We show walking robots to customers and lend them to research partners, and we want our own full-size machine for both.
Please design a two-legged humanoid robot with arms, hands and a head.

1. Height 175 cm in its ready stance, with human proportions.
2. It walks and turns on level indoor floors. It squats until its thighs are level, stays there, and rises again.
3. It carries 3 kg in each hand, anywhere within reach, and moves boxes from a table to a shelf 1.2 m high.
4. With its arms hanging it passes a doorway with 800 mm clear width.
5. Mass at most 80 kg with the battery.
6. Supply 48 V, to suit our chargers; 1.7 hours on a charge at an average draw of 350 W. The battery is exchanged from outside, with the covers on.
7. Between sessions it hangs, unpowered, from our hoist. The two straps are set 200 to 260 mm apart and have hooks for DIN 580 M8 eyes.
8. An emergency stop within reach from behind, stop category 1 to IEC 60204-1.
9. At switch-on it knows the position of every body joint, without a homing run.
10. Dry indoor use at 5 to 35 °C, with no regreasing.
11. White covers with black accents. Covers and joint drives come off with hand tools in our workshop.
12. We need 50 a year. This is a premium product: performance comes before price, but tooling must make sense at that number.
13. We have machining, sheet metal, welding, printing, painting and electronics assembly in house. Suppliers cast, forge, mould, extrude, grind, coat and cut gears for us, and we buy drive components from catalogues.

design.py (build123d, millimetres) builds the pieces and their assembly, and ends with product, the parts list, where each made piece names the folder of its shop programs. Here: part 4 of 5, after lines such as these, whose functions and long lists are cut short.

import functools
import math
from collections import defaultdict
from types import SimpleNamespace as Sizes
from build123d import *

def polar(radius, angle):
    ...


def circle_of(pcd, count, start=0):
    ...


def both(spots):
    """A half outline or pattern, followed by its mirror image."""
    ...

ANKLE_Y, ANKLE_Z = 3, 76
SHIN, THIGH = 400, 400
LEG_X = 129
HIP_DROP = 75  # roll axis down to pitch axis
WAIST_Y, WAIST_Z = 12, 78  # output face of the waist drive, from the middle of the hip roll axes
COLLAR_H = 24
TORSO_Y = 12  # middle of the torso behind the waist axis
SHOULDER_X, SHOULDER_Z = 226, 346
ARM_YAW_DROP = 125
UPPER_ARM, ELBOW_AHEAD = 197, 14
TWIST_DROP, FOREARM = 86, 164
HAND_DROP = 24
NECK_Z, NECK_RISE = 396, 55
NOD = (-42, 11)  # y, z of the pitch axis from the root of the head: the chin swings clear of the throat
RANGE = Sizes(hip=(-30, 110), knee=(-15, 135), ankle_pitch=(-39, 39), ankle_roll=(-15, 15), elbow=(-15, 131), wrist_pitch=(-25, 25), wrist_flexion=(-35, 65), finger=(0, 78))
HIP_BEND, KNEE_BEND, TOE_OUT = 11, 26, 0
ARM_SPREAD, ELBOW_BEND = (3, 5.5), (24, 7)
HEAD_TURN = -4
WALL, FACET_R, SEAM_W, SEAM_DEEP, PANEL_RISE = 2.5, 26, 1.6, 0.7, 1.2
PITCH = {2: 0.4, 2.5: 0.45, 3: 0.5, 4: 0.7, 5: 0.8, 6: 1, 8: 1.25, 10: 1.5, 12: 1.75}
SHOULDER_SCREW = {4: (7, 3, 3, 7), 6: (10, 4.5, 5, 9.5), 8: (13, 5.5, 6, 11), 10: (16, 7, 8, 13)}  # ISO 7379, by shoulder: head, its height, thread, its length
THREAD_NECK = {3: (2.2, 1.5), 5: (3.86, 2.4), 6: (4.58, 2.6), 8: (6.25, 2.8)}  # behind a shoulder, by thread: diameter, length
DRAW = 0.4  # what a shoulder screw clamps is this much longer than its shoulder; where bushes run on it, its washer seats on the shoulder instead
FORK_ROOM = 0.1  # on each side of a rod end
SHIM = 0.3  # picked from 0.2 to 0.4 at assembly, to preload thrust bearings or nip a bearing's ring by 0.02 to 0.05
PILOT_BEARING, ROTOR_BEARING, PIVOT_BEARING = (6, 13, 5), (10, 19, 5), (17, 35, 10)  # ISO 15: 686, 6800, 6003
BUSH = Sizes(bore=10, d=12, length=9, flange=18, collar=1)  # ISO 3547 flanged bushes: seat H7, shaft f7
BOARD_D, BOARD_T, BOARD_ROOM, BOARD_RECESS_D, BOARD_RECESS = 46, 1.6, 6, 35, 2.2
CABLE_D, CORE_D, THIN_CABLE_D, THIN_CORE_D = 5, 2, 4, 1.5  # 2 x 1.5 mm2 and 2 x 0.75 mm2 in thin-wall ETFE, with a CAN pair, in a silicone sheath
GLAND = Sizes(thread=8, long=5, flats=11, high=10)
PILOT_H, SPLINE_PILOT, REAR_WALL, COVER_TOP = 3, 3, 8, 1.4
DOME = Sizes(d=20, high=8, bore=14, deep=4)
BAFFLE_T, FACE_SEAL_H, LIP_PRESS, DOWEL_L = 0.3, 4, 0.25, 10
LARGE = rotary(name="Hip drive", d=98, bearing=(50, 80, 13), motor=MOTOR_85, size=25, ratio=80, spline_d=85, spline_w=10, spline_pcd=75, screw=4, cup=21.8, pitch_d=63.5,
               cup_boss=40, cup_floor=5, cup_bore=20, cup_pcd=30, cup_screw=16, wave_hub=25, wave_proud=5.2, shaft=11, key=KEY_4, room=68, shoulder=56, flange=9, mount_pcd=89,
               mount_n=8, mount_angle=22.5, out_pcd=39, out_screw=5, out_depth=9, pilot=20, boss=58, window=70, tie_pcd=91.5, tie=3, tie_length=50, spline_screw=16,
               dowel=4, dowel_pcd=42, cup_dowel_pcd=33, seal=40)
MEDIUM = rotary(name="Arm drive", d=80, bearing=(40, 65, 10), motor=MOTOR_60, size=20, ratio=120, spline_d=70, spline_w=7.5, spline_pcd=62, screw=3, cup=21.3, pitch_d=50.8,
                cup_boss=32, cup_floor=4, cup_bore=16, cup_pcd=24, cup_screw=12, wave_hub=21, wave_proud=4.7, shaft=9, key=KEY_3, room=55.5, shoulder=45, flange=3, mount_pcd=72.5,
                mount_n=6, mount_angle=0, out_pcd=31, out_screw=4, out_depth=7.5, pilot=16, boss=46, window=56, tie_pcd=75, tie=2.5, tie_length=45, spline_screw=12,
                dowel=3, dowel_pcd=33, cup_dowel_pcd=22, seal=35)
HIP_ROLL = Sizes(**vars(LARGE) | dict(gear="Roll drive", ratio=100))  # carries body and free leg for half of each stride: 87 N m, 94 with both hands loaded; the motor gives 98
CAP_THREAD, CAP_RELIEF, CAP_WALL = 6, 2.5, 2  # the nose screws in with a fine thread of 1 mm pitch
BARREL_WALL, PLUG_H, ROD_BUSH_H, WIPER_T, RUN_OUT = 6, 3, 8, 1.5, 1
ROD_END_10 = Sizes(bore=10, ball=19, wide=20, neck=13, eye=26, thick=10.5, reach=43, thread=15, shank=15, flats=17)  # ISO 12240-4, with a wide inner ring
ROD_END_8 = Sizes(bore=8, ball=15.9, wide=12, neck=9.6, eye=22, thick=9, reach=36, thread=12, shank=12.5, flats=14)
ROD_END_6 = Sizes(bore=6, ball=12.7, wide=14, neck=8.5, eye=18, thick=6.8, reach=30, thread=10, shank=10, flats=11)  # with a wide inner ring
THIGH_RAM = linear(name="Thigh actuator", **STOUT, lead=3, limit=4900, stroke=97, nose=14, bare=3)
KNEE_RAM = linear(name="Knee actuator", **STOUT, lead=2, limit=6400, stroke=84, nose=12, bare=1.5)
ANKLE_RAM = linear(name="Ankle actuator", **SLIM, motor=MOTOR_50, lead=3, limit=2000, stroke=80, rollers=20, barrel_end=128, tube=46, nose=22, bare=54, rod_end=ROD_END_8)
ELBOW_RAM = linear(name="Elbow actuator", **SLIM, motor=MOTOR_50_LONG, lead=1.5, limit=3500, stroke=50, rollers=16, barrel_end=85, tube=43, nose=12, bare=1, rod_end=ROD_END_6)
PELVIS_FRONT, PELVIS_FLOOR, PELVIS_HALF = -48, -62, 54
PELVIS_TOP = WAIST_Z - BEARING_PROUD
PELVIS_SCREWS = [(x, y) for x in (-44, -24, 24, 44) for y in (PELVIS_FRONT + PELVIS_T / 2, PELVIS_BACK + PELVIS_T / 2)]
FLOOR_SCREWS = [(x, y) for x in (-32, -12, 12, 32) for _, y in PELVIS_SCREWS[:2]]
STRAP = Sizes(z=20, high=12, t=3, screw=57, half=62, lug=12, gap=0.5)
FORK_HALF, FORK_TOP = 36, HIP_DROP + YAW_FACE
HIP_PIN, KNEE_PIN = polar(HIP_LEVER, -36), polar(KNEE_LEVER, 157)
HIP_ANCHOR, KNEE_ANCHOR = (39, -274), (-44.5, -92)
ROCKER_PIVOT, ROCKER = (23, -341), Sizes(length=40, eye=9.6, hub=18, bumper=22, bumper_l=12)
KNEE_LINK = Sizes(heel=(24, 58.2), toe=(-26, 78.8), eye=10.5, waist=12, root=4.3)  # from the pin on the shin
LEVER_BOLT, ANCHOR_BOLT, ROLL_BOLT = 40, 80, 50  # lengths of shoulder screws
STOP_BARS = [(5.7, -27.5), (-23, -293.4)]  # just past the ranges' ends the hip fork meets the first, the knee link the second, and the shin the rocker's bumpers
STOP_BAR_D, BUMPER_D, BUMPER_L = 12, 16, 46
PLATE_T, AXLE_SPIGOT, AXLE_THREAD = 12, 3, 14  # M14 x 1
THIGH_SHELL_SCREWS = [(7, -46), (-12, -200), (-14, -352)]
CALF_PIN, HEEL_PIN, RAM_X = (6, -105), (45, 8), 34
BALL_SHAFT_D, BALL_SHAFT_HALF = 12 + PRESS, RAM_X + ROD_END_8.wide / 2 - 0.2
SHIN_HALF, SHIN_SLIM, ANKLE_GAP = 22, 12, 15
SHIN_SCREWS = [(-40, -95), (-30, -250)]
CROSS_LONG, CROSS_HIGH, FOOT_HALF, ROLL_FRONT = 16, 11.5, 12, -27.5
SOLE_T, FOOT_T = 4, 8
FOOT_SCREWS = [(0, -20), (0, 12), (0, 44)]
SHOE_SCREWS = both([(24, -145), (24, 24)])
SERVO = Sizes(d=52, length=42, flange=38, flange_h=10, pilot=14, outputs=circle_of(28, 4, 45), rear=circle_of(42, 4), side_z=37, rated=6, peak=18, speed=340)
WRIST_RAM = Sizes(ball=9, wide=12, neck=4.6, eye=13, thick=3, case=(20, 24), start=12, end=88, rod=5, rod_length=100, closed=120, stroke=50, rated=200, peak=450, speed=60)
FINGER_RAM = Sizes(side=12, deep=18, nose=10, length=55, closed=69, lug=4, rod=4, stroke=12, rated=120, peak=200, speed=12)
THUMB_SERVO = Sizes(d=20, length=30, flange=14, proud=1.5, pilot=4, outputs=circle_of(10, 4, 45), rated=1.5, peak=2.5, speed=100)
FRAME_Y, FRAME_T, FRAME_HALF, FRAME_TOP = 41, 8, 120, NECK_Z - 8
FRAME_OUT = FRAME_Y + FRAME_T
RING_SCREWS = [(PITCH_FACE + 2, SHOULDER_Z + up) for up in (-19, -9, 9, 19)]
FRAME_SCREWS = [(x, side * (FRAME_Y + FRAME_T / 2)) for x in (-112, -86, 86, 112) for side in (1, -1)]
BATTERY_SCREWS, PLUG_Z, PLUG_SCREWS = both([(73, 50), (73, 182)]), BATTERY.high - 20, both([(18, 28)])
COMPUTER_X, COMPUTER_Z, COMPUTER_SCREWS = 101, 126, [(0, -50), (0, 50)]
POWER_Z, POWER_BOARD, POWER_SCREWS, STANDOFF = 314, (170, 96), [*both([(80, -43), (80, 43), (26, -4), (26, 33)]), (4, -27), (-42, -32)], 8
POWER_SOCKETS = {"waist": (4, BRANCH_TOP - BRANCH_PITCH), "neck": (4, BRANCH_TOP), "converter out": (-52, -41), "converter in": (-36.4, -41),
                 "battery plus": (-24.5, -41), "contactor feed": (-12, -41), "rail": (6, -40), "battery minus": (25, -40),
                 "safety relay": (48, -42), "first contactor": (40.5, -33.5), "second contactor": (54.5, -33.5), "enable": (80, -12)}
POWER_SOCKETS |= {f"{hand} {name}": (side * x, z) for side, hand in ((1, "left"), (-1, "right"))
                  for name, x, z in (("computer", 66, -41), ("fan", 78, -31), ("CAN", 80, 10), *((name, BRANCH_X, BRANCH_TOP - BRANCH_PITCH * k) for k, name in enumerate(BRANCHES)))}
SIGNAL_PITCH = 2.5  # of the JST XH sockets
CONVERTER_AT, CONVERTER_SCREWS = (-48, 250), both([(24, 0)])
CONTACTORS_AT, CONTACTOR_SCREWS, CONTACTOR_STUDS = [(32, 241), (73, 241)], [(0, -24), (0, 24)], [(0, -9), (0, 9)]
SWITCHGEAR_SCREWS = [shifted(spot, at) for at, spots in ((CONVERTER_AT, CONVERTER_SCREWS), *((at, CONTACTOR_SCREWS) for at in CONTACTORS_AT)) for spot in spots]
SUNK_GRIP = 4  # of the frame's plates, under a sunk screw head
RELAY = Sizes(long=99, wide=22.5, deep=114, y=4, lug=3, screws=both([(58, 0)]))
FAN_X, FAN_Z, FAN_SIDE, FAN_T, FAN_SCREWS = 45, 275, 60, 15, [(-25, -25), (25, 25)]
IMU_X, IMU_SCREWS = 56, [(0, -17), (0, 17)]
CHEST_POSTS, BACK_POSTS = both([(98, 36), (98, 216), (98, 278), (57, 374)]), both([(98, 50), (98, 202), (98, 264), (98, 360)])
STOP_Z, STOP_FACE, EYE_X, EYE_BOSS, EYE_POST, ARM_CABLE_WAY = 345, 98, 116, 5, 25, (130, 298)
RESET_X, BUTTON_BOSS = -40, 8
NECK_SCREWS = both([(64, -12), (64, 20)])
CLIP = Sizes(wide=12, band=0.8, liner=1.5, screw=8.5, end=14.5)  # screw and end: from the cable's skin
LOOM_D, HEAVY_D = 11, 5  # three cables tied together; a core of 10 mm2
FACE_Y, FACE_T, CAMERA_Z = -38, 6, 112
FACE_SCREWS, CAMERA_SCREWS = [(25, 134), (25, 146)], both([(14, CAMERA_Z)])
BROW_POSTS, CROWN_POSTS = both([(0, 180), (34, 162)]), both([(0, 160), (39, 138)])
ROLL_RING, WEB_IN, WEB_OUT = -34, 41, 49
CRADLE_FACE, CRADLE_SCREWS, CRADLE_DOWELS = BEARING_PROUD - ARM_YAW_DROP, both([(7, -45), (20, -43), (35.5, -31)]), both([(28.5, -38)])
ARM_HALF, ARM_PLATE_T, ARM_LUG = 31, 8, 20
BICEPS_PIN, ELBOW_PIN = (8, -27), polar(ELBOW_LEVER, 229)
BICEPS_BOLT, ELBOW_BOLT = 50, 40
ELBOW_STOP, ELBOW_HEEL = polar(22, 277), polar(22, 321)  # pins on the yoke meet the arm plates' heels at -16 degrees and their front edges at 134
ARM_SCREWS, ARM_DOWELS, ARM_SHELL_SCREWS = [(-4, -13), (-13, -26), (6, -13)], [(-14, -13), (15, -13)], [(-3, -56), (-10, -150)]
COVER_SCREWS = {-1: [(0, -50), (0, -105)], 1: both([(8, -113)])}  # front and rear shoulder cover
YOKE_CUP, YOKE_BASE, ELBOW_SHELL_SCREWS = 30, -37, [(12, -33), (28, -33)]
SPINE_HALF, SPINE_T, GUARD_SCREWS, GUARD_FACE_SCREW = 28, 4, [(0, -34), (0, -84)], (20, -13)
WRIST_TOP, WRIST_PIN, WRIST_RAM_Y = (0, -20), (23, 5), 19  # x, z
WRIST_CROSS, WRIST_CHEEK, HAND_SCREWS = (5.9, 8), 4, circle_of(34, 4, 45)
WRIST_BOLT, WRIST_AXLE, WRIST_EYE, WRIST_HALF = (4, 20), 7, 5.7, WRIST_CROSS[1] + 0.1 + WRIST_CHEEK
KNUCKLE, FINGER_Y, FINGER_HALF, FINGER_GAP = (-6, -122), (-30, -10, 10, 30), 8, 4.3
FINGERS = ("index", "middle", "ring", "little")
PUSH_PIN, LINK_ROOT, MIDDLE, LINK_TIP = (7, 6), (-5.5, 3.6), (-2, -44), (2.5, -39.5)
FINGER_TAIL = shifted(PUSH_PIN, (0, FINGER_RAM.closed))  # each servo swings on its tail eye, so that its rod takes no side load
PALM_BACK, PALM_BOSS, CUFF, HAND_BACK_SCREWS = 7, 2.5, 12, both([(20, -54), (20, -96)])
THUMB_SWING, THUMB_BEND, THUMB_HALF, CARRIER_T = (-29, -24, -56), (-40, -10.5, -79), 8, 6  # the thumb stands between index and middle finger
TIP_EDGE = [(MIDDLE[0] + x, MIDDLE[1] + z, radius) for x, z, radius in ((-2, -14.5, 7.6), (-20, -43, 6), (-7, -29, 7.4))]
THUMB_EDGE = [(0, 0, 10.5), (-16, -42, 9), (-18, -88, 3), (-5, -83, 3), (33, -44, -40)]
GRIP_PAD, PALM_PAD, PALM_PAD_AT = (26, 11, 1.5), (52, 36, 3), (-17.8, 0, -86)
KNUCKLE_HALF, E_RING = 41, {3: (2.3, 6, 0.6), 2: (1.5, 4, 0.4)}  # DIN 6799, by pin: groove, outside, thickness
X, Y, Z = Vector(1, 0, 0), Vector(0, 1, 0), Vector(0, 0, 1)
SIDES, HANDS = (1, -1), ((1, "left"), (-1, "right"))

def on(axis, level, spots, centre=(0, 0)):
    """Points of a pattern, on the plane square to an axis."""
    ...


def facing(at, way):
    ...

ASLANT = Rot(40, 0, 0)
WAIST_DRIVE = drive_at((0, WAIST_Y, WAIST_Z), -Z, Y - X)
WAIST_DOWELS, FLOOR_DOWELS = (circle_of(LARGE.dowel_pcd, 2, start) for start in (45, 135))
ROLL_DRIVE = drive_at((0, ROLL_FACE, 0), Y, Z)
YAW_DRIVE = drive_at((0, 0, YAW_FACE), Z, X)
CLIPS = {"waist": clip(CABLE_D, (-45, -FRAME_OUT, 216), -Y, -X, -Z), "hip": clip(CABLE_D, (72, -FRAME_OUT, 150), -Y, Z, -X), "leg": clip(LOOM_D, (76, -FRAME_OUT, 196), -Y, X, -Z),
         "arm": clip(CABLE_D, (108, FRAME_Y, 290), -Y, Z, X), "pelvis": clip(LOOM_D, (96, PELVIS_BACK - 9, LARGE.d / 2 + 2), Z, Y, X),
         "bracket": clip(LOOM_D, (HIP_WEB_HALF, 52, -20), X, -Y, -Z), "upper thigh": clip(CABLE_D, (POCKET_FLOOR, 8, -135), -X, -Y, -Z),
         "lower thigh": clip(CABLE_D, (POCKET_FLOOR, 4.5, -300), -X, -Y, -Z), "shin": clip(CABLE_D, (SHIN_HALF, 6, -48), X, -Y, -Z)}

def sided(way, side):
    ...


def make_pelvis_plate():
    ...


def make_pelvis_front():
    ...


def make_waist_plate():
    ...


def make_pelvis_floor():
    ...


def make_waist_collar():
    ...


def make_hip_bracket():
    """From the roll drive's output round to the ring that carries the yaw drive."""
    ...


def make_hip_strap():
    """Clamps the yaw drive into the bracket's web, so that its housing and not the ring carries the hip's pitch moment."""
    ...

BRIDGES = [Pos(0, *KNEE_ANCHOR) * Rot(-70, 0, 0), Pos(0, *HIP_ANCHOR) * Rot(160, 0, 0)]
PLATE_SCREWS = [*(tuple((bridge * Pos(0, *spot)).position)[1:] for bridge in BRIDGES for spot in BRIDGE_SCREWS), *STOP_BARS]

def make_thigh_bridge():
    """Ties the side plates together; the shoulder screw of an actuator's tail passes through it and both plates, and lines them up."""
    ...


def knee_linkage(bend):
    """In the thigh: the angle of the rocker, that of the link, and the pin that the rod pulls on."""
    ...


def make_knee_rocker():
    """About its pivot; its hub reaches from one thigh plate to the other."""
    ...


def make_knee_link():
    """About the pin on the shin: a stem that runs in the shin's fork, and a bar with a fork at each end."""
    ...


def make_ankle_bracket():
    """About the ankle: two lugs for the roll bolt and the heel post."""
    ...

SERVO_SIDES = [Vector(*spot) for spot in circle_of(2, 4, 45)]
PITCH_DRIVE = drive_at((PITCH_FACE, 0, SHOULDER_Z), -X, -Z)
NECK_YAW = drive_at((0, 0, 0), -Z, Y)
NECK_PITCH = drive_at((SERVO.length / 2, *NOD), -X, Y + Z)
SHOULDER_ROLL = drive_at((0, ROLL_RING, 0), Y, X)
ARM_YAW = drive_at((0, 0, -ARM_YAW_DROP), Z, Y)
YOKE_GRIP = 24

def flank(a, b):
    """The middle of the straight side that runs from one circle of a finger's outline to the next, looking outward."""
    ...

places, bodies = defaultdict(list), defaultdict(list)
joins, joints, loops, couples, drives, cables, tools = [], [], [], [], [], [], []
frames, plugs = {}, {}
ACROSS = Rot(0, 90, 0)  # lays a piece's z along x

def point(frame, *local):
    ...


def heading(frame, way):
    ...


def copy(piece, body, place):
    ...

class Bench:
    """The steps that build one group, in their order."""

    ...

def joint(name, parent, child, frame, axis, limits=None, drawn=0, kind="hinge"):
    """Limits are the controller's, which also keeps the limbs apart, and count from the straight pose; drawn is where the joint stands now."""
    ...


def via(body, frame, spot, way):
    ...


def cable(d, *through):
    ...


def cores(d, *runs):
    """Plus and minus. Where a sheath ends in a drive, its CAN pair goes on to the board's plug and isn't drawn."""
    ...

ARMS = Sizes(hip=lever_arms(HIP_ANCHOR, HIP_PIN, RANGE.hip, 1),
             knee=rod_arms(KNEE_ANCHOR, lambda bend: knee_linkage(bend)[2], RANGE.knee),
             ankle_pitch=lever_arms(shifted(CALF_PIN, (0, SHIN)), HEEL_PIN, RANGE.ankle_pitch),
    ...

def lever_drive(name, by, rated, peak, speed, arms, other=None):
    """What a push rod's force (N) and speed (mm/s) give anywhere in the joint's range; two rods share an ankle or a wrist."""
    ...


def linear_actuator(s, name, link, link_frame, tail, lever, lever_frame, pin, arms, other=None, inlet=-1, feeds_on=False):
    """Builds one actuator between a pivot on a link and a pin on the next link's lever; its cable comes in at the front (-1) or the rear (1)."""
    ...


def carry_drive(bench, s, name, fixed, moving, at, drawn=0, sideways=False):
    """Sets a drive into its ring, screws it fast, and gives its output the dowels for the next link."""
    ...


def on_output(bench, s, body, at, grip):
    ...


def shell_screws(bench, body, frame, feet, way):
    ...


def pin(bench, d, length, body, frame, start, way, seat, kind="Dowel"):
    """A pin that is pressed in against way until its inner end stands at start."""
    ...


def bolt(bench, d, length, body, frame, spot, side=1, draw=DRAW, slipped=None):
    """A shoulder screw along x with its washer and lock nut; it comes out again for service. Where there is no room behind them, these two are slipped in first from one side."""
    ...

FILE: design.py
def fit_clip(bench, name, body, at, side=1, hand=""):
    c = CLIPS[name]
    foot, out, toward, along, screw = (sided(way, side) for way in (c.foot, c.out, c.toward, c.along, c.screw))
    bench.put(f"Cable clip {c.d}", body, at * Plane(foot, x_dir=toward, z_dir=out).location, Z, 20)
    bench.screws("Screw M5x8", body, at, [screw + out * 2 * CLIP.band], out, 20)
    plugs[f"{hand} {name} clip".strip()] = [via(body, at, foot + out * (c.d / 2 + CLIP.liner + CLIP.band) - along * end * CLIP.wide / 2, along) for end in SIDES]


def build_knee_linkage(rocker, at_rocker, link, at_link, side):
    bench, stem, half = Bench(rocker), Bench(link), ROD_END_10.wide / 2 - BUSH.collar
    arm, tee = bench.put("Knee rocker", rocker, at_rocker), stem.put("Knee link", link, at_link)
    for face in SIDES:
        bench.put("Knee bumper", rocker, at_rocker * facing((face * half, 0, 0), face * X), Z, 40, glue=arm)
        for spot in ((face * (FORK_HALF - FORK_ROOM - BUSH.collar), 0, 0), (face * half, ROCKER.length, 0)):
            bench.put("Flanged bush", rocker, at_rocker * facing(spot, -face * X), -Z, 12, press=arm)
        stem.put("Flanged bush", link, at_link * facing((face * half, 0, 0), -face * X), -Z, 12, press=tee)
    bench.mount(stem, at_link, -Y)
    bolt(bench, BUSH.bore, LEVER_BOLT, link, at_link, KNEE_LINK.heel, side, 0)
    return bench


def build_leg(robot, side, hand, pelvis):
    hip, fork, thigh, rocker, tee, shin, cross, foot = (f"{hand} {link}" for link in ("hip", "hip fork", "thigh", "knee rocker", "knee link", "shin", "ankle cross", "foot"))
    at_hip = pelvis * Pos(side * LEG_X, 0, 0)
    at_fork = at_hip * Pos(0, 0, -HIP_DROP) * Rot(0, 0, side * TOE_OUT)
    at_thigh = at_fork * Rot(-HIP_BEND, 0, 0)
    at_shin = at_thigh * Pos(0, 0, -THIGH) * Rot(KNEE_BEND, 0, 0)
    at_ankle = at_shin * Pos(0, 0, -SHIN) * Rot(HIP_BEND - KNEE_BEND, 0, 0)
    at_sole = at_ankle * Pos(0, 0, -ANKLE_Z)
    swing, tilt, _ = knee_linkage(KNEE_BEND)
    at_rocker = at_thigh * Pos(0, *ROCKER_PIVOT) * Rot(swing, 0, 0)
    at_tee = at_shin * Pos(0, *KNEE_PIN) * Rot(tilt - KNEE_BEND, 0, 0)
    frames.update({hip: at_hip, thigh: at_thigh, shin: at_shin})
    roll, yaw = at_hip * ROLL_DRIVE, at_hip * Rot(0, 0, 90 - side * 90) * YAW_DRIVE
    joint(f"{hand} hip roll", "pelvis", hip, roll, Z, (20 * side, -45 * side))
    joint(f"{hand} hip yaw", hip, fork, yaw, Z, (-45, 45), side * TOE_OUT)
    joint(f"{hand} hip pitch", fork, thigh, at_thigh, -X, RANGE.hip, HIP_BEND)
    joint(f"{hand} knee", thigh, shin, at_shin, X, RANGE.knee, KNEE_BEND)
    joint(rocker, thigh, rocker, at_rocker, X)
    joint(tee, shin, tee, at_tee, X)
    loops.append({"between": [rocker, tee], "at": point(at_tee, 0, *KNEE_LINK.heel), "axis": heading(at_tee, X)})
    joint(f"{hand} ankle pitch", shin, cross, at_ankle, -X, RANGE.ankle_pitch, KNEE_BEND - HIP_BEND)
    joint(f"{hand} ankle roll", cross, foot, at_ankle, Y, RANGE.ankle_roll)

    carry_drive(robot, HIP_ROLL, f"{hand} hip roll", "pelvis", hip, roll)
    robot.put("Hip bracket", hip, at_hip, -Y)
    on_output(robot, LARGE, hip, roll, 12)
    fit_clip(robot, "bracket", hip, at_hip, side, hand)
    carry_drive(robot, LARGE, f"{hand} hip yaw", hip, fork, yaw, sideways=side)
    robot.put("Hip strap", hip, at_hip * Pos(0, 0, STRAP.z), -Y)
    robot.screws("Screw M5x25", hip, at_hip, on("y", STRAP.lug, both([(STRAP.screw, STRAP.z)])), -Y)
    lever = robot.put("Hip fork", fork, at_fork, -Z)
    on_output(robot, LARGE, fork, at_fork * Pos(0, 0, FORK_TOP), 12)

    rams = [linear_actuator(KNEE_RAM, f"{hand} knee", thigh, at_thigh, (0, *KNEE_ANCHOR), tee, at_tee, (0, *KNEE_LINK.toe), ARMS.knee),
            linear_actuator(THIGH_RAM, f"{hand} hip pitch", thigh, at_thigh, (0, *HIP_ANCHOR), fork, at_fork, (0, *HIP_PIN), ARMS.hip)]
    upper = Bench(thigh)
    for face, plate_name in zip(SIDES, ("Thigh plate left", "Thigh plate right")):
        cheek = Bench(f"{hand} {plate_name.lower()}")
        plate = cheek.put(plate_name, thigh, at_thigh)
        for z, link in ((0, fork), (-THIGH, shin)):
            cheek.bearing("Pivot bearing", link, thigh, at_thigh * facing((face * FORK_HALF, 0, z), face * X), -Z, housing=plate)
        for name in ("upper thigh", "lower thigh") if face == side else ():
            fit_clip(cheek, name, thigh, at_thigh, side, hand)
        upper.mount(cheek, at_thigh, None if face > 0 else -X)
        for ram, place, spot in zip(rams, BRIDGES, STOP_BARS) if face > 0 else ():
            ram.bench.put("Thigh bridge", thigh, at_thigh * place, Z)
            upper.mount(ram.bench, at_thigh, -X)
            bar = upper.put("Stop bar", thigh, at_thigh * Pos(0, *spot) * ACROSS, -Z)
            upper.put("Leg bumper", thigh, at_thigh * Pos(-BUMPER_L / 2, *spot) * ACROSS, -Z, glue=bar)
        upper.screws("Screw M5x16", thigh, at_thigh, on("x", face * (FORK_HALF + 6), PLATE_SCREWS), face * X)
    for anchor in (KNEE_ANCHOR, HIP_ANCHOR):
        bolt(upper, THIGH_RAM.joint[0], ANCHOR_BOLT, thigh, at_thigh, anchor, side)
    upper.mount(build_knee_linkage(rocker, at_rocker, tee, at_tee, side), at_thigh, -Z)
    bolt(upper, BUSH.bore, ANCHOR_BOLT, thigh, at_thigh, ROCKER_PIVOT, side, 0)
    bolt(upper, ROD_END_10.bore, LEVER_BOLT, tee, at_tee, KNEE_LINK.toe, side)

    lower, spider, ankle = Bench(shin), Bench(cross), Bench(foot)
    bone = lower.put("Shin", shin, at_shin)
    for face in SIDES:
        lower.put("Ankle bush", shin, at_shin * facing((face * ANKLE_GAP, 0, -SHIN), face * X), -Z, 12, press=bone)
    lower.put("Ball shaft", shin, at_shin * Pos(0, *CALF_PIN) * ACROSS, Z, press=bone)
    fit_clip(lower, "shin", shin, at_shin, side, hand)
    bracket = ankle.put("Ankle bracket", foot, at_ankle)
    ankle.put("Ball shaft", foot, at_ankle * Pos(0, *HEEL_PIN) * ACROSS, Z, press=bracket)
    block = spider.put("Ankle cross", cross, at_ankle)
    for face in SIDES:
        spider.put("Flanged bush", cross, at_ankle * facing((0, face * CROSS_LONG, 0), -face * Y), -Z, 12, press=block)
    fairing = lower.put("Shin fairing", shin, at_shin * ASLANT.inverse())
    lower.by_way_of(at_shin, -150 * Y)
    lower.put("Knee cap", shin, at_shin, -Y, glue=fairing)
    lower.mount(spider, at_ankle, -Z)
    lower.put("Ankle pin", cross, at_ankle * ACROSS, Z, 60)
    lower.mount(ankle, at_ankle, -Z)
    bolt(lower, BUSH.bore, ROLL_BOLT, foot, at_ankle * Pos(0, ROLL_FRONT + ROLL_BOLT / 2, 0) * Rot(0, 0, -90), (0, 0), draw=0, slipped=Y)
    # Both actuators work both axes, together for pitch and opposed for roll; each is listed under one, as at the wrist
    for face, axis, other, arm in ((side, "pitch", "roll", ARMS.ankle_pitch), (-side, "roll", "pitch", ARMS.ankle_roll)):
        shell_screws(lower, shin, at_shin, [(face * half, *spot) for half, spot in zip((SHIN_HALF, SHIN_SLIM), SHIN_SCREWS)], face * X)
        rams.append(linear_actuator(ANKLE_RAM, f"{hand} ankle {axis}", shin, at_shin, (face * RAM_X, *CALF_PIN), foot, at_ankle, (face * RAM_X, *HEEL_PIN), arm, f"{hand} ankle {other}",
                                    inlet=-face * side, feeds_on=face == side))
        lower.mount(rams[-1].bench, at_shin, face * X)
        for body, frame, spot in ((shin, at_shin, CALF_PIN), (foot, at_ankle, HEEL_PIN)):
            lower.screws("Button screw M5x6", body, frame, on("x", face * (RAM_X + ROD_END_8.wide / 2), [spot]), face * X)
    lower.put("Shoe", foot, at_sole, -Z)
    plate = lower.put("Foot plate", foot, at_sole * Pos(0, 0, SOLE_T), -Z)
    lower.screws("Screw M5x12", foot, at_sole, on("z", SOLE_T + 5.4, FOOT_SCREWS), -Z)
    lower.screws("Tapping screw", foot, at_sole, on("z", SOLE_T + 5, SHOE_SCREWS), -Z)
    lower.put("Sole", foot, at_sole, -Z, glue=plate)

    for group, body, frame, spot, draw, seat in ((upper, fork, at_fork, HIP_PIN, DRAW, lever), (lower, shin, at_shin, KNEE_PIN, 0, bone)):
        robot.mount(group, at_thigh, -Z)
        bolt(robot, ROD_END_10.bore, LEVER_BOLT, body, frame, spot, side, draw)
        for face in SIDES:
            robot.put("Pivot axle", body, frame * facing((face * (FORK_HALF + PIVOT_BEARING[2]), 0, 0), face * X), Z, 30, glue=seat)  # with thread lock
    for face, shell in zip(SIDES, ("Thigh shell left", "Thigh shell right")):
        robot.put(shell, thigh, at_thigh * ASLANT.inverse())
        robot.by_way_of(at_thigh, face * 14 * X, -20 * Z, face * 56 * X)
        shell_screws(robot, thigh, at_thigh, on("x", face * (FORK_HALF + PLATE_T), THIGH_SHELL_SCREWS), face * X)


def servo(bench, name, piece, fixed, moving, at, s, way=Z, drawn=0, **joined):
    """A bought geared servo, case and output in one step."""
    case, output = copy(f"{piece} case", fixed, at), copy(f"{piece} output", moving, at * Rot(0, 0, drawn))
    bench.step([case, output], at, way, 80)
    joins.extend([case, other, how] for how, other in joined.items())
    if s is FINGER_RAM:
        lever_drive(name, [case, output], s.rated, s.peak, s.speed, ARMS.finger)
    else:
        drives.append({"joint": name, "by": [case, output], "rated": s.rated, "peak": s.peak, "speed": s.speed, "brake": False})
    return output


def build_hand(side, hand, at):
    palm_body, bench = f"{hand} hand", Bench(f"{hand} hand")
    turn = Rot(0, 0, 90 - 90 * side)
    palm = bench.put(f"Palm {hand}", palm_body, at)
    knuckles = at * turn * Pos(KNUCKLE[0], 0, KNUCKLE[1])
    for across, which in zip(FINGER_Y, FINGERS):
        name, frame = f"{hand} {which} finger", knuckles * Pos(0, side * across, 0)
        tip_body, link_body, case_body, rod_body = name + " tip", name + " link", name + " servo", name + " rod"
        push, tail, root, middle, end = (frame * Pos(x, 0, z) for x, z in (PUSH_PIN, FINGER_TAIL, LINK_ROOT, MIDDLE, LINK_TIP))
        finger, outer = Bench(name), Bench(tip_body)
        base = finger.put("Finger base", name, frame)
        tip = outer.put("Finger tip", tip_body, frame)
        outer.put("Finger link", link_body, frame, Z)
        pin(outer, 2, 8, tip_body, end, (0, -4, 0), Y, tip, "Spring pin")
        outer.put("Grip pad", tip_body, frame * flank(*TIP_EDGE[:2]), Z, 20, glue=tip)
        finger.mount(outer, frame, Vector(0.2, 0, -1))
        pin(finger, 2, 16, name, middle, (0, -FINGER_HALF, 0), Y, base, "Spring pin")
        rod = servo(finger, name, "Finger servo", case_body, rod_body, push, FINGER_RAM)
        pin(finger, 2, 16, rod_body, push, (0, -FINGER_HALF, 0), Y, rod)
        bench.mount(finger, frame, X)
        joint(name, palm_body, name, frame, Y, RANGE.finger)
        joint(tip_body, name, tip_body, middle, Y)
        joint(link_body, palm_body, link_body, root, Y)
        joint(name + " pivot", palm_body, case_body, tail, Y, (-3, 3))
        joint(name + " stroke", case_body, rod_body, push, -Z, (0, FINGER_RAM.stroke), kind="slide")
        loops.append({"between": [link_body, tip_body], "at": point(end, 0, 0, 0), "axis": heading(frame, Y)})
        loops.append({"between": [rod_body, name], "at": point(push, 0, 0, 0), "axis": heading(frame, Y)})
    for d, spot, way in ((3, (0, 0), -Z), (2, LINK_ROOT, -X), (3, FINGER_TAIL, X)):
        bench.screws(f"Hinge pin {d}", palm_body, knuckles, on("y", 0, [spot]), Y, 110)
        rings = [Plane(on("y", face * KNUCKLE_HALF, [spot])[0], x_dir=-way, z_dir=face * Y).location for face in SIDES]
        bench.step([copy(f"E-ring {E_RING[d][0]}", palm_body, knuckles * ring) for ring in rings], knuckles, way, 20)
    bench.put("Hand controller", palm_body, at * turn, X, glue=palm)

    carrier_body, thumb_body = f"{hand} thumb carrier", f"{hand} thumb"
    swing = at * Pos(side * THUMB_SWING[0], *THUMB_SWING[1:]) * Rot(0, 0, 90)
    bend = at * Plane((side * THUMB_BEND[0], *THUMB_BEND[1:]), x_dir=Z, z_dir=Y).location
    t, at_thumb = THUMB_SERVO, at * Pos(side * THUMB_BEND[0], THUMB_BEND[1] - THUMB_SERVO.proud - THUMB_HALF, THUMB_BEND[2]) * turn
    servo(bench, f"{hand} thumb swing", "Thumb servo", palm_body, carrier_body, swing, t, -Z, glue=palm)
    bench.put("Palm pad", palm_body, at * turn * Plane(PALM_PAD_AT, x_dir=Y, z_dir=-X).location, Z, 20, glue=palm)
    carrier = bench.put(f"Thumb carrier {hand}", carrier_body, at, -Z, 20)
    bench.screws("Screw M2x10", carrier_body, swing, on("z", -t.proud - CARRIER_T, t.outputs), -Z, 30)
    servo(bench, f"{hand} thumb bend", "Thumb servo", carrier_body, thumb_body, bend, t, -Z, glue=carrier)
    thumb = bench.put("Thumb", thumb_body, at_thumb, -side * Y)
    bench.screws("Screw M2x20", thumb_body, bend, on("z", -t.proud - 2 * THUMB_HALF, t.outputs), -Z, 40)
    bench.put("Grip pad", thumb_body, at_thumb * flank(*THUMB_EDGE[3:]), glue=thumb)
    bench.by_way_of(at, -40 * Y)
    bench.put("Pinch pad", thumb_body, at_thumb * flank(*THUMB_EDGE[2:4]), Z, 10, glue=thumb)
    joint(f"{hand} thumb swing", palm_body, carrier_body, swing, side * Z, (0, 70))
    joint(f"{hand} thumb bend", carrier_body, thumb_body, bend, -side * Z, (-45, 16))
    bench.put("Hand back", palm_body, at * turn, X)
    bench.screws("Tapping screw", palm_body, at * turn, on("x", PALM_BACK + PALM_BOSS + WALL, HAND_BACK_SCREWS), X)
    bench.put("Wrist yoke", palm_body, at * turn * Pos(0, 0, HAND_DROP), Z)
    bench.screws("Tapping screw", palm_body, at, on("z", 4, HAND_SCREWS), Z)
    tools.append({"on": palm, "at": point(at, -side * 19, 0, -100), "payload_kg": 3})
    return bench


def build_arm(robot, side, hand, torso):
    yoke, shoulder, upper, elbow, forearm, cross, palm = (f"{hand} {link}" for link in ("shoulder yoke", "shoulder", "upper arm", "elbow yoke", "forearm", "wrist cross", "hand"))
    spread, bend, turn = ARM_SPREAD[side < 0], ELBOW_BEND[side < 0], Rot(0, 0, 90 - 90 * side)
    centre = torso * Pos(side * SHOULDER_X, 0, SHOULDER_Z)
    at_yoke, at_shoulder = centre * Rot(0, 90 - 90 * side, 0), centre * Rot(0, -side * spread, 0)
    at_upper = at_shoulder * Pos(0, 0, -ARM_YAW_DROP)
    at_elbow = at_upper * Pos(0, -ELBOW_AHEAD, -UPPER_ARM) * Rot(-bend, 0, 0)
    at_twist = at_elbow * Pos(0, ELBOW_AHEAD, -TWIST_DROP)
    at_forearm = at_twist * turn
    at_wrist = at_forearm * Pos(0, 0, -FOREARM)
    pitch, roll, yaw = torso * turn * PITCH_DRIVE, at_yoke * SHOULDER_ROLL, at_shoulder * Rot(0, 0, -side * 60) * ARM_YAW
    joint(f"{hand} shoulder roll", yoke, shoulder, roll, Z, (22 * side, -140 * side), -side * spread)  # inward, the cover meets the chest from 10 degrees on
    joint(f"{hand} arm yaw", shoulder, upper, yaw, Z, (-150, 150))
    joint(f"{hand} elbow", upper, elbow, at_elbow, -X, RANGE.elbow, bend)
    joint(f"{hand} forearm twist", elbow, forearm, at_twist, Z, (-150, 150))
    joint(f"{hand} wrist pitch", forearm, cross, at_wrist, X, RANGE.wrist_pitch)
    joint(f"{hand} wrist flexion", cross, palm, at_wrist, Y, RANGE.wrist_flexion)

    robot.put("Shoulder yoke", yoke, at_yoke, X)
    on_output(robot, MEDIUM, yoke, pitch, YOKE_GRIP)
    carry_drive(robot, MEDIUM, f"{hand} shoulder roll", yoke, shoulder, roll, -side * spread)
    arm = Bench(f"{hand} arm")
    arm.put("Cradle ring", shoulder, at_shoulder)
    carry_drive(arm, MEDIUM, f"{hand} arm yaw", shoulder, upper, yaw, side * 60)
    arm.screws(f"Dowel 4x{DOWEL_L}", shoulder, at_shoulder, on("z", CRADLE_FACE - DOWEL_L / 2 + 0.5, CRADLE_DOWELS), Z)
    arm.put("Cradle web", shoulder, at_shoulder, Z)
    arm.screws("Screw M4x12", shoulder, at_shoulder, on("z", CRADLE_FACE - 4, CRADLE_SCREWS), -Z)

    arm.put("Arm head", upper, at_upper, -Z)
    on_output(arm, MEDIUM, upper, at_upper, 10)
    ram = linear_actuator(ELBOW_RAM, f"{hand} elbow", upper, at_upper, (0, *BICEPS_PIN), elbow, at_elbow, (0, *ELBOW_PIN), ARMS.elbow, inlet=1)
    arm.mount(ram.bench, at_upper, -Z)
    arm.step([copy("Tail spacer", upper, at_upper * facing((face * ARM_LUG, *BICEPS_PIN), -face * X)) for face in SIDES], at_upper, Y)
    bolt(arm, ELBOW_RAM.joint[0], BICEPS_BOLT, upper, at_upper, BICEPS_PIN, side)
    for face, plate_name in zip(SIDES, ("Arm plate left", "Arm plate right")):
        cheek = Bench(f"{hand} {plate_name.lower()}")
        plate = cheek.put(plate_name, upper, at_upper)
        cheek.put("Flanged bush", upper, at_upper * facing((face * ARM_HALF, -ELBOW_AHEAD, -UPPER_ARM), face * X), -Z, press=plate)
        arm.screws(f"Dowel 4x{DOWEL_L}", upper, at_upper, on("x", face * (ARM_HALF - DOWEL_L / 2 - 1), ARM_DOWELS), face * X)
        arm.mount(cheek, at_upper, face * X)
        arm.screws("Screw M4x10", upper, at_upper, on("x", face * (ARM_HALF + 4), ARM_SCREWS), face * X)
    cup = Bench(elbow)
    lever = cup.put("Elbow yoke", elbow, at_elbow)
    for face in SIDES:
        stop = pin(cup, 6, 20, elbow, at_elbow, (face * (ARM_HALF + ARM_PLATE_T - 19.5), *ELBOW_STOP), face * X, lever)
        cup.put("Elbow bumper", elbow, at_elbow * facing((face * ARM_HALF, *ELBOW_STOP), face * X), Z, 30, glue=stop)
    servo(cup, f"{hand} forearm twist", "Joint servo", elbow, forearm, at_twist, SERVO, -Z)
    for way in SERVO_SIDES:
        cup.screws("Screw M3x8", elbow, at_twist, [way * (YOKE_CUP - 0.1) + Z * SERVO.side_z], way)
    arm.mount(cup, at_upper, -Z)
    bolt(arm, ROD_END_6.bore, ELBOW_BOLT, elbow, at_elbow, ELBOW_PIN, side)
    arm.put("Forearm spine", forearm, at_forearm, -Z)
    for face, half in HANDS:
        arm.screws("Screw M4x12", forearm, at_forearm, on("z", -6, [spot for spot in SERVO.outputs if spot[1] * face > 0]), -Z)
        arm.by_way_of(at_forearm, -30 * Z, face * 60 * Y)
        arm.put("Elbow pin", elbow, at_elbow * facing((face * (YOKE_CUP - 0.1), 0, 0), face * X), Z, 40, press=lever)
        arm.put(f"Elbow shell {half}", elbow, at_elbow, face * X, 70)
        shell_screws(arm, elbow, at_elbow, on("x", face * (YOKE_CUP - 0.1), ELBOW_SHELL_SCREWS), face * X)
        arm.put(f"Upper arm shell {half}", upper, at_upper, face * X, 70)
        shell_screws(arm, upper, at_upper, on("x", face * (ARM_HALF + ARM_PLATE_T), ARM_SHELL_SCREWS), face * X)

    arm.put("Wrist cross", cross, at_wrist, -Z)
    at_hand = at_twist * Pos(0, 0, -FOREARM - HAND_DROP)
    frames.update({yoke: centre, shoulder: at_shoulder, upper: at_upper, elbow: at_elbow, forearm: at_twist, palm: at_hand, f"{hand} thumb carrier": at_hand})
    arm.mount(build_hand(side, hand, at_hand), at_wrist, -Z)
    arm.put("Wrist pin", cross, at_wrist * Rot(0, 0, 90) * ACROSS, Z, 40)
    bolt(arm, *WRIST_BOLT, forearm, at_wrist, (0, 0), -1, 0, slipped=Y)
    for face, axis, other in ((1, "wrist flexion", "wrist pitch"), (-1, "wrist pitch", "wrist flexion")):
        wrist_servo(arm, f"{hand} {axis}", f"{hand} {other}", face, forearm, at_forearm, palm, at_wrist)
    for half in (at_forearm, at_forearm * Rot(0, 0, 180)):
        arm.put("Forearm guard", forearm, half, X, 50)
        shell_screws(arm, forearm, half, on("x", SPINE_HALF, GUARD_SCREWS), X)
        shell_screws(arm, forearm, half, on("y", SPINE_T, [GUARD_FACE_SCREW]), Y)
    robot.mount(arm, at_shoulder, -Y, 250)
    on_output(robot, MEDIUM, shoulder, at_shoulder * SHOULDER_ROLL, 10)
    for face, which in ((-1, "front"), (1, "rear")):
        robot.put(f"Shoulder cover {which} {hand}", shoulder, at_shoulder, face * Y)
        shell_screws(robot, shoulder, at_shoulder, on("y", face * WEB_OUT, COVER_SCREWS[face]), face * Y)


def wrist_servo(bench, name, other, face, forearm, at_forearm, palm, at_wrist):
    s = WRIST_RAM
    start, end = (Vector(point(frame, x, face * WRIST_RAM_Y, z)) for frame, (x, z) in ((at_forearm, WRIST_TOP), (at_wrist, WRIST_PIN)))
    at = Plane(origin=start, x_dir=heading(at_forearm, Y), z_dir=end - start).location
    eye = at * Pos(0, 0, (end - start).length)
    case, rod = copy("Wrist servo case", name + " case", at), copy("Wrist servo rod", name + " rod", eye)
    bench.step([case, rod, copy("Wrist servo ball", forearm, at * ACROSS), copy("Wrist servo ball", palm, eye * ACROSS)], at_forearm, face * Y)
    for body, frame, spot in ((forearm, at_forearm, WRIST_TOP), (palm, at_wrist, WRIST_PIN)):
        bench.screws("Screw M3x20", body, frame, on("y", face * (WRIST_RAM_Y + s.wide / 2), [spot]), face * Y)
    joint(name + " pivot", forearm, name + " case", at, X, (-14, 14), kind="ball")
    joint(name + " stroke", name + " case", name + " rod", at, Z, (0, s.stroke), (end - start).length - s.closed, "slide")
    loops.append({"between": [name + " rod", palm], "type": "ball", "at": list(end), "axis": heading(at, X)})
    lever_drive(name, [case, rod], s.rated, s.peak, s.speed, ARMS.wrist_flexion if face > 0 else ARMS.wrist_pitch, other)


def build_neck(torso):
    neck, head = Bench("neck"), Bench("head")
    at_base = torso * Pos(0, 0, NECK_Z + SERVO.length)
    at_post = at_base * Rot(0, 0, HEAD_TURN)
    at_head = at_post * Pos(0, 0, NECK_RISE)
    frames.update(neck=at_post, head=at_head)
    yaw, pitch = at_base * NECK_YAW, at_head * NECK_PITCH
    joint("neck yaw", "torso", "neck", at_post, Z, (-70, 70), HEAD_TURN)
    joint("neck pitch", "neck", "head", at_head * Pos(0, *NOD), X, (-30, 30))
    neck.put("Torso top", "torso", torso)
    servo(neck, "neck yaw", "Joint servo", "torso", "neck", yaw, SERVO, -Z, -HEAD_TURN)
    neck.screws("Screw M3x10", "torso", torso, on("z", NECK_Z - SUNK_GRIP, SERVO.rear), -Z)
    neck.put("Safety relay", "torso", torso * Pos(0, RELAY.y, FRAME_TOP), -Z)
    neck.screws("Screw M4x10", "torso", torso, on("z", FRAME_TOP - RELAY.lug, RELAY.screws, (0, RELAY.y)), -Z)
    neck.put("Neck post", "neck", at_post, Z)
    neck.screws("Screw M4x12", "neck", at_post, on("z", 6, SERVO.outputs), Z)
    servo(neck, "neck pitch", "Joint servo", "neck", "head", pitch, SERVO, -Z)
    neck.screws("Screw M3x14", "neck", pitch, on("z", SERVO.length + 8, SERVO.rear), Z)
    head.put("Head arm", "head", at_head)
    head.put("Face plate", "head", at_head, -Y)
    head.screws("Screw M4x12", "head", at_head, on("y", FACE_Y - FACE_T, FACE_SCREWS), -Y)
    head.put("Depth camera", "head", at_head * Pos(0, FACE_Y - FACE_T, CAMERA_Z), -Y)
    head.screws("Screw M3x10", "head", at_head, on("y", FACE_Y, CAMERA_SCREWS), Y)
    neck.mount(head, at_head, X)
    neck.screws("Screw M4x14", "head", pitch, on("z", -8, SERVO.outputs), -Z)
    for side, hand in zip(SIDES, ("left", "right")):
        neck.put(f"Neck cover {hand}", "torso", torso)
        neck.by_way_of(torso, side * 26 * X, (EYE_BOSS + 0.4) * Z, side * 100 * X)
    shell_screws(neck, "torso", torso, on("z", NECK_Z, NECK_SCREWS), Z)
    brow = neck.put("Helmet front", "head", at_head, -Y)
    neck.screws("Tapping screw", "head", at_head, on("y", FACE_Y - 3, BROW_POSTS), Y)
    neck.put("Visor", "head", at_head, -Y, glue=brow)
    neck.put("Helmet rear", "head", at_head, Y, 200)
    shell_screws(neck, "head", at_head, on("y", FACE_Y, CROWN_POSTS), Y)
    return neck

def build_torso(robot, pelvis):
    collar = pelvis * Pos(0, WAIST_Y, WAIST_Z)
    at, body, front = collar * Pos(0, TORSO_Y, COLLAR_H), "torso", Bench("torso frame")
    frames.update(pelvis=pelvis, torso=at)
    for name, (x, z) in POWER_SOCKETS.items():
        plugs[f"{name} socket"] = [via(body, at, (x, -FRAME_OUT - STANDOFF - BOARD_T, POWER_Z + z), -Y)]
    front.put("Torso front plate", body, at)
    for piece, spots in (("Converter", [CONVERTER_AT]), ("Contactor", CONTACTORS_AT)):
        front.step([copy(piece, body, at * Pos(spot)) for spot in on("y", -FRAME_Y, spots)], at, Y)
    front.screws("Screw M4x12", body, at, on("y", -FRAME_Y - SUNK_GRIP, SWITCHGEAR_SCREWS), -Y)
    front.put("Battery plug", body, at * Pos(0, -FRAME_OUT, PLUG_Z), -Y)
    front.screws("Screw M3x12", body, at, on("y", -FRAME_OUT - 6, PLUG_SCREWS, (0, PLUG_Z)), -Y)
    front.screws("Board spacer", body, at, on("y", -FRAME_OUT, POWER_SCREWS, (0, POWER_Z)), -Y)
    front.put("Power board", body, at * Pos(0, -FRAME_OUT - STANDOFF, POWER_Z) * Rot(90, 0, 0), Z)
    front.screws("Screw M3x16", body, at, on("y", -FRAME_OUT - STANDOFF - BOARD_T, POWER_SCREWS, (0, POWER_Z)), -Y)
    fit_clip(front, "waist", body, at)
    for side, hand in HANDS:
        fit_clip(front, "hip", body, at, side, hand)
        fit_clip(front, "leg", body, at, side, hand)
        ring, turned_at = Bench(f"{hand} shoulder ring"), at * Rot(0, 0, 90 - 90 * side)
        joint(f"{hand} shoulder pitch", body, f"{hand} shoulder yoke", turned_at * PITCH_DRIVE, Z, (170 * side, -160 * side))
        ring.put("Shoulder ring", body, turned_at)
        carry_drive(ring, MEDIUM, f"{hand} shoulder pitch", body, f"{hand} shoulder yoke", turned_at * PITCH_DRIVE)
        front.mount(ring, at, Y)
    front.step([copy("Computer", body, at * Rot(0, 0, 90 - 90 * side) * Pos(COMPUTER_X, 0, COMPUTER_Z)) for side in SIDES], at, Y)
    rear = Bench("rear plate")
    rear.put("Torso rear plate", body, at)
    for side, hand in HANDS:
        fit_clip(rear, "arm", body, at, side, hand)
    front.mount(rear, at, Y)
    for face in SIDES:
        spots = both([*RING_SCREWS, *((COMPUTER_X, COMPUTER_Z + z) for _, z in COMPUTER_SCREWS)])
        front.screws("Screw M4x14", body, at, on("y", face * FRAME_OUT, spots), face * Y)
        front.put("Fan", body, at * Pos(face * FAN_X, FRAME_OUT, FAN_Z), Y)
        front.screws("Screw M4x20", body, at, on("y", FRAME_OUT + FAN_T, FAN_SCREWS, (face * FAN_X, FAN_Z)), Y)

    robot.put("Waist collar", body, collar, Z)
    robot.screws(f"Dowel {LARGE.dowel}x{DOWEL_L}", body, collar, on("z", COLLAR_H - DOWEL_L / 2 - 1, FLOOR_DOWELS), Z)
    robot.put("Torso floor", body, at, Z)
    robot.screws("Screw M5x40", body, collar, on("z", COLLAR_H + FRAME_T, LARGE.outputs), Z)
    robot.put("Inertial unit", body, at * Pos(IMU_X, 0, FRAME_T), Z)
    robot.screws("Screw M3x10", body, at, on("z", FRAME_T + 4, IMU_SCREWS, (IMU_X, 0)), Z)
    robot.mount(front, at, Z)
    robot.screws("Screw M4x16", body, at, on("z", 0, FRAME_SCREWS), -Z, 24)
    robot.mount(build_neck(at), at, Z)
    robot.screws("Screw M4x16", body, at, on("z", NECK_Z, FRAME_SCREWS), Z)
    robot.screws("Eye post", body, at, on("z", NECK_Z + EYE_BOSS, both([(EYE_X, 0)])), Z)
    robot.screws("Lifting eye", body, at, on("z", NECK_Z + EYE_BOSS + EYE_POST, both([(EYE_X, 0)])), Z)
    return at


def close_torso(robot, at):
    body = "torso"
    for level in ("lower", "upper"):
        robot.put(f"Chest shell {level}", body, at, -Y)
    robot.screws("Tapping screw", body, at, on("y", 3 - FRAME_OUT, CHEST_POSTS), Y, 120)
    back = Bench("upper back")
    back.put("Back shell upper", body, at)
    for piece, x in (("Stop button", 0), ("Reset button", RESET_X)):
        button = at * facing((x, STOP_FACE, STOP_Z), Y)
        back.put(piece, body, button, Z)
        back.put(piece + " nut", body, button * Pos(0, 0, -BUTTON_BOSS), -Z)
    robot.mount(back, at, Y)
    robot.put("Back shell lower", body, at, Y)
    shell_screws(robot, body, at, on("y", FRAME_OUT, BACK_POSTS), Y)
    robot.put("Battery", body, at, Y, 200)
    robot.screws("Screw M4x16", body, at, on("y", FRAME_OUT + 8, BATTERY_SCREWS), Y)


# ==== Cables: diameter, first plug, the way as clips and points on links, last plug, but for the loops at hips, forearms and wrists

LEG_LOOM = [("leg clip",), ("torso", (81, -88, 92), (83, -74, 14)), ("pelvis", (76, -27, 72), (60, 33, 66)), ("pelvis clip",), ("pelvis", (154, 55, 77)), ("hip", (77, 59, 62)), ("bracket clip",), ("hip", (59, 89, -75), (49, 93, -112)), ("thigh", (39, 54, -43), (28, 29, -56))]
FAN_LEAD = [("torso", (75, 56, 290), (96, 56, 286), (129, 44, 272), (125, -44, 270), (92, -70, 288))]
PAIRED_CABLES = [
    (5, "hip socket", [("torso", (55, -85, 273), (96, -72, 190), (98, -58, 160)), ("hip clip",), ("torso", (41, -66, 120), (71, -90, 60), (100, -76, 6)), ("pelvis", (96, 10, 88), (104, 89, 84), (122, 140, 78))], "hip roll in"),
    (5, "hip roll out", [("pelvis", (134, 138, 78), (132, 67, 89)), ("hip", (34, 30, 92), (68, 4, 65))], "hip yaw in"),
    (5, "hip pitch socket", [("torso", (67, -95, 300), (74, -67, 242)), ("hip pitch loom",), ("thigh", (4, 15, -84)), ("upper thigh clip",), ("thigh", (28, 3, -185), (25, -5, -230), (31, -5, -276), (12, 10, -285))], "hip pitch in"),
    (5, "knee socket", [("torso", (63, -88, 290), (72, -62, 244)), ("knee loom",), ("thigh", (24, -8, -59), (14, -55, -67))], "knee in"),
    (5, "ankle socket", [("torso", (67, -81, 289), (82, -58, 244)), ("ankle loom",), ("thigh", (22, -13, -134), (26, -1, -169), (29, -9, -215), (39, -2, -262)), ("lower thigh clip",), ("thigh", (32, 4, -336), (31, 14, -373), (28, 27, -394)), ("shin clip",), ("shin", (30, -4, -80))], "ankle pitch in"),
    (5, "ankle pitch out", [("shin", (20, 25, -84), (-20, 25, -84))], "ankle roll in"),
    (5, "shoulder socket", [("torso", (72, -88, 338), (112, -72, 310), (132, -43, 302), (112, -16, 289), (88, -7, 286))], "shoulder pitch in"),
    (5, "arm socket", [("torso", (75, -85, 326), (113, -69, 298), (131, -41, 286), (96, -9, 276), (82, 21, 284)), ("arm clip",), ("torso", (136, 54, 296), (132, 85, 296)), ("shoulder yoke", (-91, 112, -90), (-58, 112, -158), (-16, 110, -110), (-4, 100, -24))], "shoulder roll in"),
    (5, "shoulder roll out", [("shoulder yoke", (48, 40, 4)), ("shoulder", (53, 22, -16), (44, 18, -44))], "arm yaw in"),
    (5, "arm yaw out", [("shoulder", (41, 34, -55), (25, 38, -107)), ("upper arm", (28, 39, -24), (5, 46, -48), (-28, 40, -49), (-37, 35, -21), (-19, 30, -11))], "elbow in"),
    (4, "arm yaw tap", [("shoulder", (44, 32, -78), (37, 28, -95)), ("upper arm", (46, -7, -8), (32, -35, -26), (-9, -45, -71), (24, -38, -134), (24, -44, -190)), ("elbow yoke", (26, -26, -50), (18, -5, -66))], None),
    (4, None, [("elbow yoke", (20, -3, -72), (47, -24, -66), (78, 4, -82)), ("forearm", (68, -28, -30), (28, -47, -44), (10, -42, -74), (4, -29, -86))], None),
    (3, None, [("forearm", (0, -9, -70), (0, 9, -70))], None),
    (4, None, [("forearm", (14, 16, -104), (23, 8, -128), (51, 6, -145)), ("hand", (66, 0, 1), (48, 0, -18), (22, 0, -20), (4, 0, -20))], None),
    (1.2, None, [("hand", (4, -12, -34), (9, -21, -41), (7.5, -30, -52))], None),
    (1.2, None, [("hand", (4, -6, -32), (9, -8, -42), (7.5, -9, -52))], None),
    (1.2, None, [("hand", (4, 6, -32), (9, 8, -42), (7.5, 9, -52))], None),
    (1.2, None, [("hand", (4, 12, -34), (10, 23, -42), (7.5, 30, -52))], None),
    (1.2, None, [("hand", (2, -14, -24), (-4, -18, -24), (-18, -18, -24), (-27, -19, -25.5))], None),
    (1.5, None, [("hand", (3, 14, -30), (-5, 19, -30), (-19, 17, -30), (-34, 33, -50)), ("thumb carrier", (-40, 32, -74), (-40, 19.5, -79))], None),
    (3, "CAN socket", [("torso", (90, -73, 316), (117, -60, 286), (124, -43, 255), (104, -8, 222), (92, 4, 188))], None),
    (4, "computer socket", [("torso", (76, -76, 262), (109, -66, 240), (127, -44, 234), (108, -22, 212), (101, -20, 188))], None),
]
SINGLE_CABLES = [
    (3, "first contactor socket", [("torso", (30, -78, 272), (5, -64, 262), (5, -36, 264), (18, -22, 272), (32, -20, 260))], None),
    (3, "second contactor socket", [("torso", (36, -88, 272), (0, -66, 262), (0, -34, 266), (26, -22, 280), (61, -20, 277), (73, -20, 260))], None),
    (4, "safety relay socket", [("torso", (32, -82, 262), (-3, -66, 254), (-4, -32, 260), (18, -28, 286), (54, -30, 291), (71, -13, 291), (58, 3, 291), (49.5, 4, 291))], None),
    (4, "converter in socket", [("torso", (-54, -82, 256), (-108, -74, 246), (-129, -44, 246), (-112, -24, 248), (-85, -24, 248))], None),
    (4, "converter out socket", [("torso", (-68, -84, 268), (-112, -68, 260), (-130, -44, 262), (-112, -24, 262), (-85, -24, 262))], None),
    (4, None, [("torso", (0, 64, STOP_Z), (-12, 38, 336), (-54, 33, 296), (-71, 17, 287), (-58, 3, 286), (-49.5, 2, 286))], None),
    (3, None, [("torso", (RESET_X, 76, STOP_Z), (-30, 56, 342), (-30, 36, 334), (-53, 31, 309), (-63, 17, 299), (-55, 7, 296), (-49.5, 6, 296))], None),
    (5, "waist socket", [("torso", (-16, -98, 316), (-36, -90, 267)), ("waist clip",), ("torso", (-26, -84, 120), (-48, -76, 4)), ("pelvis", (-60, 8, 95), (-45, 86, 84), (-40, 88, 14))], "waist yaw in"),
    (4, "neck socket", [("torso", (2, -78, 370), (0, -64, 398), (0, -44, 412), (0, -26, 414))], None),
    (3, None, [("torso", (0, 26, 414), (0, 40, 426)), ("neck", (0, 36, 26), (0, 14, 58), (0, -16, 66))], None),
    (4, None, [("head", (-36, -56, 100), (-36, -34, 62), (-36, 0, 4)), ("torso", (-38, 10, 440), (-42, 21, 390), (-26, 21, 330), (-48, 20, 280), (-94, 20, 220), (-101, 20, 188))], None),
    (3, None, [("torso", (71, 0, 16), (92, 0, 24), (101, 0, 46), (101, 0, 64))], None),
    (4, None, [("torso", (92, 30, 188), (78, 30, 214), (-78, 30, 214), (-92, 30, 188))], None),
    (3, None, [("torso", (95, -30, 188), (98, -30, 208), (126, -42, 246), (120, -66, 274), (98, -77, 297))], "enable socket"),
]
# Single cores with ring lugs: battery to board, and from there through both contactors and back to the rail
HEAVY_LEADS = [
    ("red", "battery plus socket", [("torso", (-21, -88, 250), (-10, -85, 210), (-4, -61, 190))]),
    ("black", "battery minus socket", [("torso", (21, -88, 250), (10, -85, 210), (4, -61, 190))]),
    ("red", "contactor feed socket", [("torso", (-9, -80, 252), (-4, -60, 233), (-3, -14, 234), (8, 10, 232), (29, 15, 232))]),
    ("red", None, [("torso", (35, 15, 250), (70, 15, 250))]),
    ("red", "rail socket", [("torso", (7, -82, 252), (4, -62, 230), (4, -30, 226), (22, 2, 214), (56, 15, 213), (73, 15, 229))]),
]


def cable_stops(first, way, last, side=1, hand=""):
    def named(table, name):
        return f"{hand} {name}" if f"{hand} {name}" in table else name

    stops = list(plugs[named(plugs, first)]) if first else []
    for link, *spots in way:
        stops += [[named(frames, link), point(frames[named(frames, link)], side * x, y, z)] for x, y, z in spots] or plugs[named(plugs, link)]
    stops += [[body, spot, [-v for v in out]] for body, spot, out in reversed(plugs[named(plugs, last)])] if last else []
    for k, stop in enumerate(stops):
        if len(stop) == 2:
            runs = [Vector(b[1]) - Vector(a[1]) for a, b in zip(stops[max(k - 1, 0):k + 1], stops[max(k, 1):k + 2])]
            stop.append([round(v, 4) for v in sum((run / run.length ** 1.5 for run in runs), Vector()).normalized()])
    return stops


def strands(stops, pattern):
    """Runs that follow one way side by side."""
    across, runs = X, [[] for _ in pattern]
    for body, spot, way in stops:
        across = (across - Vector(way) * across.dot(Vector(way)) + 1e-6 * Z).normalized()
        for (u, v), run in zip(pattern, runs):
            run.append([body, [round(value, 4) for value in Vector(spot) + across * u + Vector(way).cross(across) * v], way])
    return runs


def lay(d, stops):
    """A sheathed cable; the leads of finger servos are a red and a black core side by side."""
    if d > 2:
        cable(d, *stops)
    else:
        cores(d / 2, *strands(stops, circle_of(d / 2, 2)))


def wire_up():
    for side, hand in HANDS:
        loom = strands(cable_stops(None, LEG_LOOM, None, side, hand), [(side * u, v) for u, v in circle_of(LOOM_D - CABLE_D - 0.2, 3, 90)])
        plugs.update({f"{hand} {name} loom": run for name, run in zip(("hip pitch", "knee", "ankle"), loom)})
    for d, *route in PAIRED_CABLES:
        for side, hand in HANDS:
            lay(d, cable_stops(*route, side, hand))
    for side, hand in HANDS:  # a fan's plus is the inner pole of its socket, its minus the middle one
        *way, (body, middle, into) = cable_stops(None, FAN_LEAD, "fan socket", side, hand)
        poles = [[body, point(Pos(middle), -side * SIGNAL_PITCH * k, 0, 0), into] for k in (1, 0)]
        cores(1, *(run + [pole] for run, pole in zip(strands(way, circle_of(1, 2)), poles)))
    for d, *route in SINGLE_CABLES:
        lay(d, cable_stops(*route))
    cables.extend({"d": HEAVY_D, "finish": f"{colour} plastic", "through": cable_stops(first, way, None)} for colour, first, way in HEAVY_LEADS)


def build_robot():
    shin_lean = polar(SHIN, KNEE_BEND - HIP_BEND)
    thigh_lean = polar(THIGH, HIP_BEND)
    pelvis = Pos(0, ANKLE_Y - shin_lean[1] + thigh_lean[1], ANKLE_Z + shin_lean[0] + thigh_lean[0] + HIP_DROP)
    robot, waist = Bench("robot"), Bench("waist")
    robot.put("Pelvis plate", "pelvis", pelvis)
    for side, hand in HANDS:
        fit_clip(robot, "pelvis", "pelvis", pelvis, side, hand)
    joint("waist yaw", "pelvis", "torso", pelvis * WAIST_DRIVE, Z, (-45, 45))
    waist.put("Waist plate", "pelvis", pelvis)
    carry_drive(waist, LARGE, "waist yaw", "pelvis", "torso", pelvis * WAIST_DRIVE)
    robot.mount(waist, pelvis, Z)
    robot.put("Pelvis front", "pelvis", pelvis, -Y)
    robot.screws("Screw M5x16", "pelvis", pelvis, on("z", PELVIS_TOP + 6, PELVIS_SCREWS), Z)
    robot.put("Pelvis floor", "pelvis", pelvis, -Z)
    robot.screws("Screw M5x16", "pelvis", pelvis, on("z", PELVIS_FLOOR + 2, FLOOR_SCREWS), -Z)
    torso = build_torso(robot, pelvis)
    for side, hand in HANDS:
        build_leg(robot, side, hand, pelvis)
        build_arm(robot, side, hand, torso)
    close_torso(robot, torso)
    wire_up()
    return robot.steps


def arms(pitch, spread, yaw, elbow, twist):
    return {f"{hand} {name}": angle for side, hand in HANDS
            for name, angle in (("shoulder pitch", side * pitch), ("shoulder roll", side * (ARM_SPREAD[side < 0] - spread)), ("arm yaw", -side * yaw),
                                ("elbow", elbow - ELBOW_BEND[side < 0]), ("forearm twist", side * twist))}


def hands(pitch, flexion, finger, swing, bend):
    return {f"{hand} {name}": angle for side, hand in HANDS
            for name, angle in (("wrist pitch", side * pitch), ("wrist flexion", flexion), ("thumb swing", swing), ("thumb bend", bend), *((f"{which} finger", finger) for which in FINGERS))}


def stride(lifted=None):
    return {f"{hand} {name}": angle * (hand == lifted) for side, hand in HANDS
            for name, angle in (("hip pitch", 24), ("knee", 24), ("ankle pitch", -8), ("hip roll", -6 * side), ("hip yaw", 10 * side), ("ankle roll", 6 * side))}


# ==== Pieces' list

ALU, STEEL, NYLON = "aluminium 7075-T6", "alloy steel 42CrMo4", "PA12"
ANODISED, WHITE, BLACK = "#1c1c1e anodised aluminium", "#f1f1f3 paint", "#202022 paint"


def thread(male, d, start, way, length, pitch=None):
    return {"male": male, "d": d, "pitch": pitch or PITCH[d], "from": list(start), "to": list(Vector(start) + way * length)}


def tapped_holes(spots, way, d, depth):
    return [thread(False, d, spot, way, depth) for spot in spots]


def axle_threads(inner):
    return [thread(False, AXLE_THREAD, (side * inner, 0, 0), side * X, FORK_HALF - AXLE_SPIGOT - 0.5 - inner, 1) for side in SIDES]


def axle_thread():
    return thread(True, AXLE_THREAD, (0, 0, -PIVOT_BEARING[2] - AXLE_SPIGOT - 2), -Z, 7, 1)


def ball_shaft_threads():
    return [thread(False, 5, (0, 0, side * BALL_SHAFT_HALF), -side * Z, 7) for side in SIDES]


def eye_post_threads():
    return thread(True, 8, (0, 0, -2), -Z, FRAME_T + EYE_BOSS - 2.5), thread(False, 8, (0, 0, EYE_POST), -Z, 15)


def barrel_threads(s):
    return [thread(False, s.thread, (0, 0, s.barrel_end), -Z, CAP_THREAD + CAP_RELIEF + 1, 1)]


def stop_bar_threads():
    return [thread(False, 5, (0, 0, side * FORK_HALF), -side * Z, 12) for side in SIDES]


def dome_thread(s):
    return thread(False, GLAND.thread, (0, 0, s.top + DOME.high), -Z, DOME.high + COVER_TOP - DOME.deep)


def gland_thread():
    return thread(True, GLAND.thread, (0, 0, 0), -Z, GLAND.long)


def shoulder_thread(d, length):
    _, _, size, long = SHOULDER_SCREW[d]
    neck = THREAD_NECK[size][1]
    return thread(True, size, (0, 0, -length - neck), -Z, long - neck)


def nose_thread(s):
    return thread(True, s.thread, (0, 0, s.barrel_end + SHIM - CAP_RELIEF), -Z, CAP_THREAD, 1)


def rod_thread(s):
    return thread(True, s.rod_end.bore, (0, 0, s.stud), Z, RUN_OUT + s.jam + s.rod_end.thread)


def rod_end_thread(e):
    return thread(False, e.bore, (-e.reach, 0, 0), X, e.thread + 2)


def servo_threads():
    sides = [thread(False, 3, way * SERVO.d / 2 + Z * SERVO.side_z, -way, 6) for way in SERVO_SIDES]
    return [*tapped_holes(on("z", SERVO.length, SERVO.rear), -Z, 3, 7), *sides]


def computer_threads():
    return [hole for side in SIDES for hole in tapped_holes(on("y", side * FRAME_Y, COMPUTER_SCREWS), -side * Y, 4, 9)]


def made(folder, material, finish, *threads):
    return {"folder": folder, "material": material, "finish": finish} | ({"threads": list(threads)} if threads else {})


def bought(name, material, finish, grams, *threads):
    return {"bought": name, "material": material, "finish": finish, "grams": grams} | ({"threads": list(threads)} if threads else {})


def copies(name, piece):
    return [place * piece for place in places[name]]


if __name__ == "__main__":
    order = build_robot()
    assembly = Compound(children=[
        *copies("Pelvis plate", make_pelvis_plate()),  # Pelvis plate
        *copies("Pelvis front", make_pelvis_front()),  # Pelvis front
        *copies("Waist plate", make_waist_plate()),  # Waist plate
        *copies("Pelvis floor", make_pelvis_floor()),  # Pelvis floor
        *copies("Waist collar", make_waist_collar()),  # Waist collar
        *copies("Hip bracket", make_hip_bracket()),  # Hip bracket
        *copies("Hip strap", make_hip_strap()),  # Hip strap
        *copies("Thigh bridge", make_thigh_bridge()),  # Thigh bridge
        *copies("Knee rocker", make_knee_rocker()),  # Knee rocker
        *copies("Knee link", make_knee_link()),  # Knee link
        *copies("Ankle bracket", make_ankle_bracket()),  # Ankle bracket
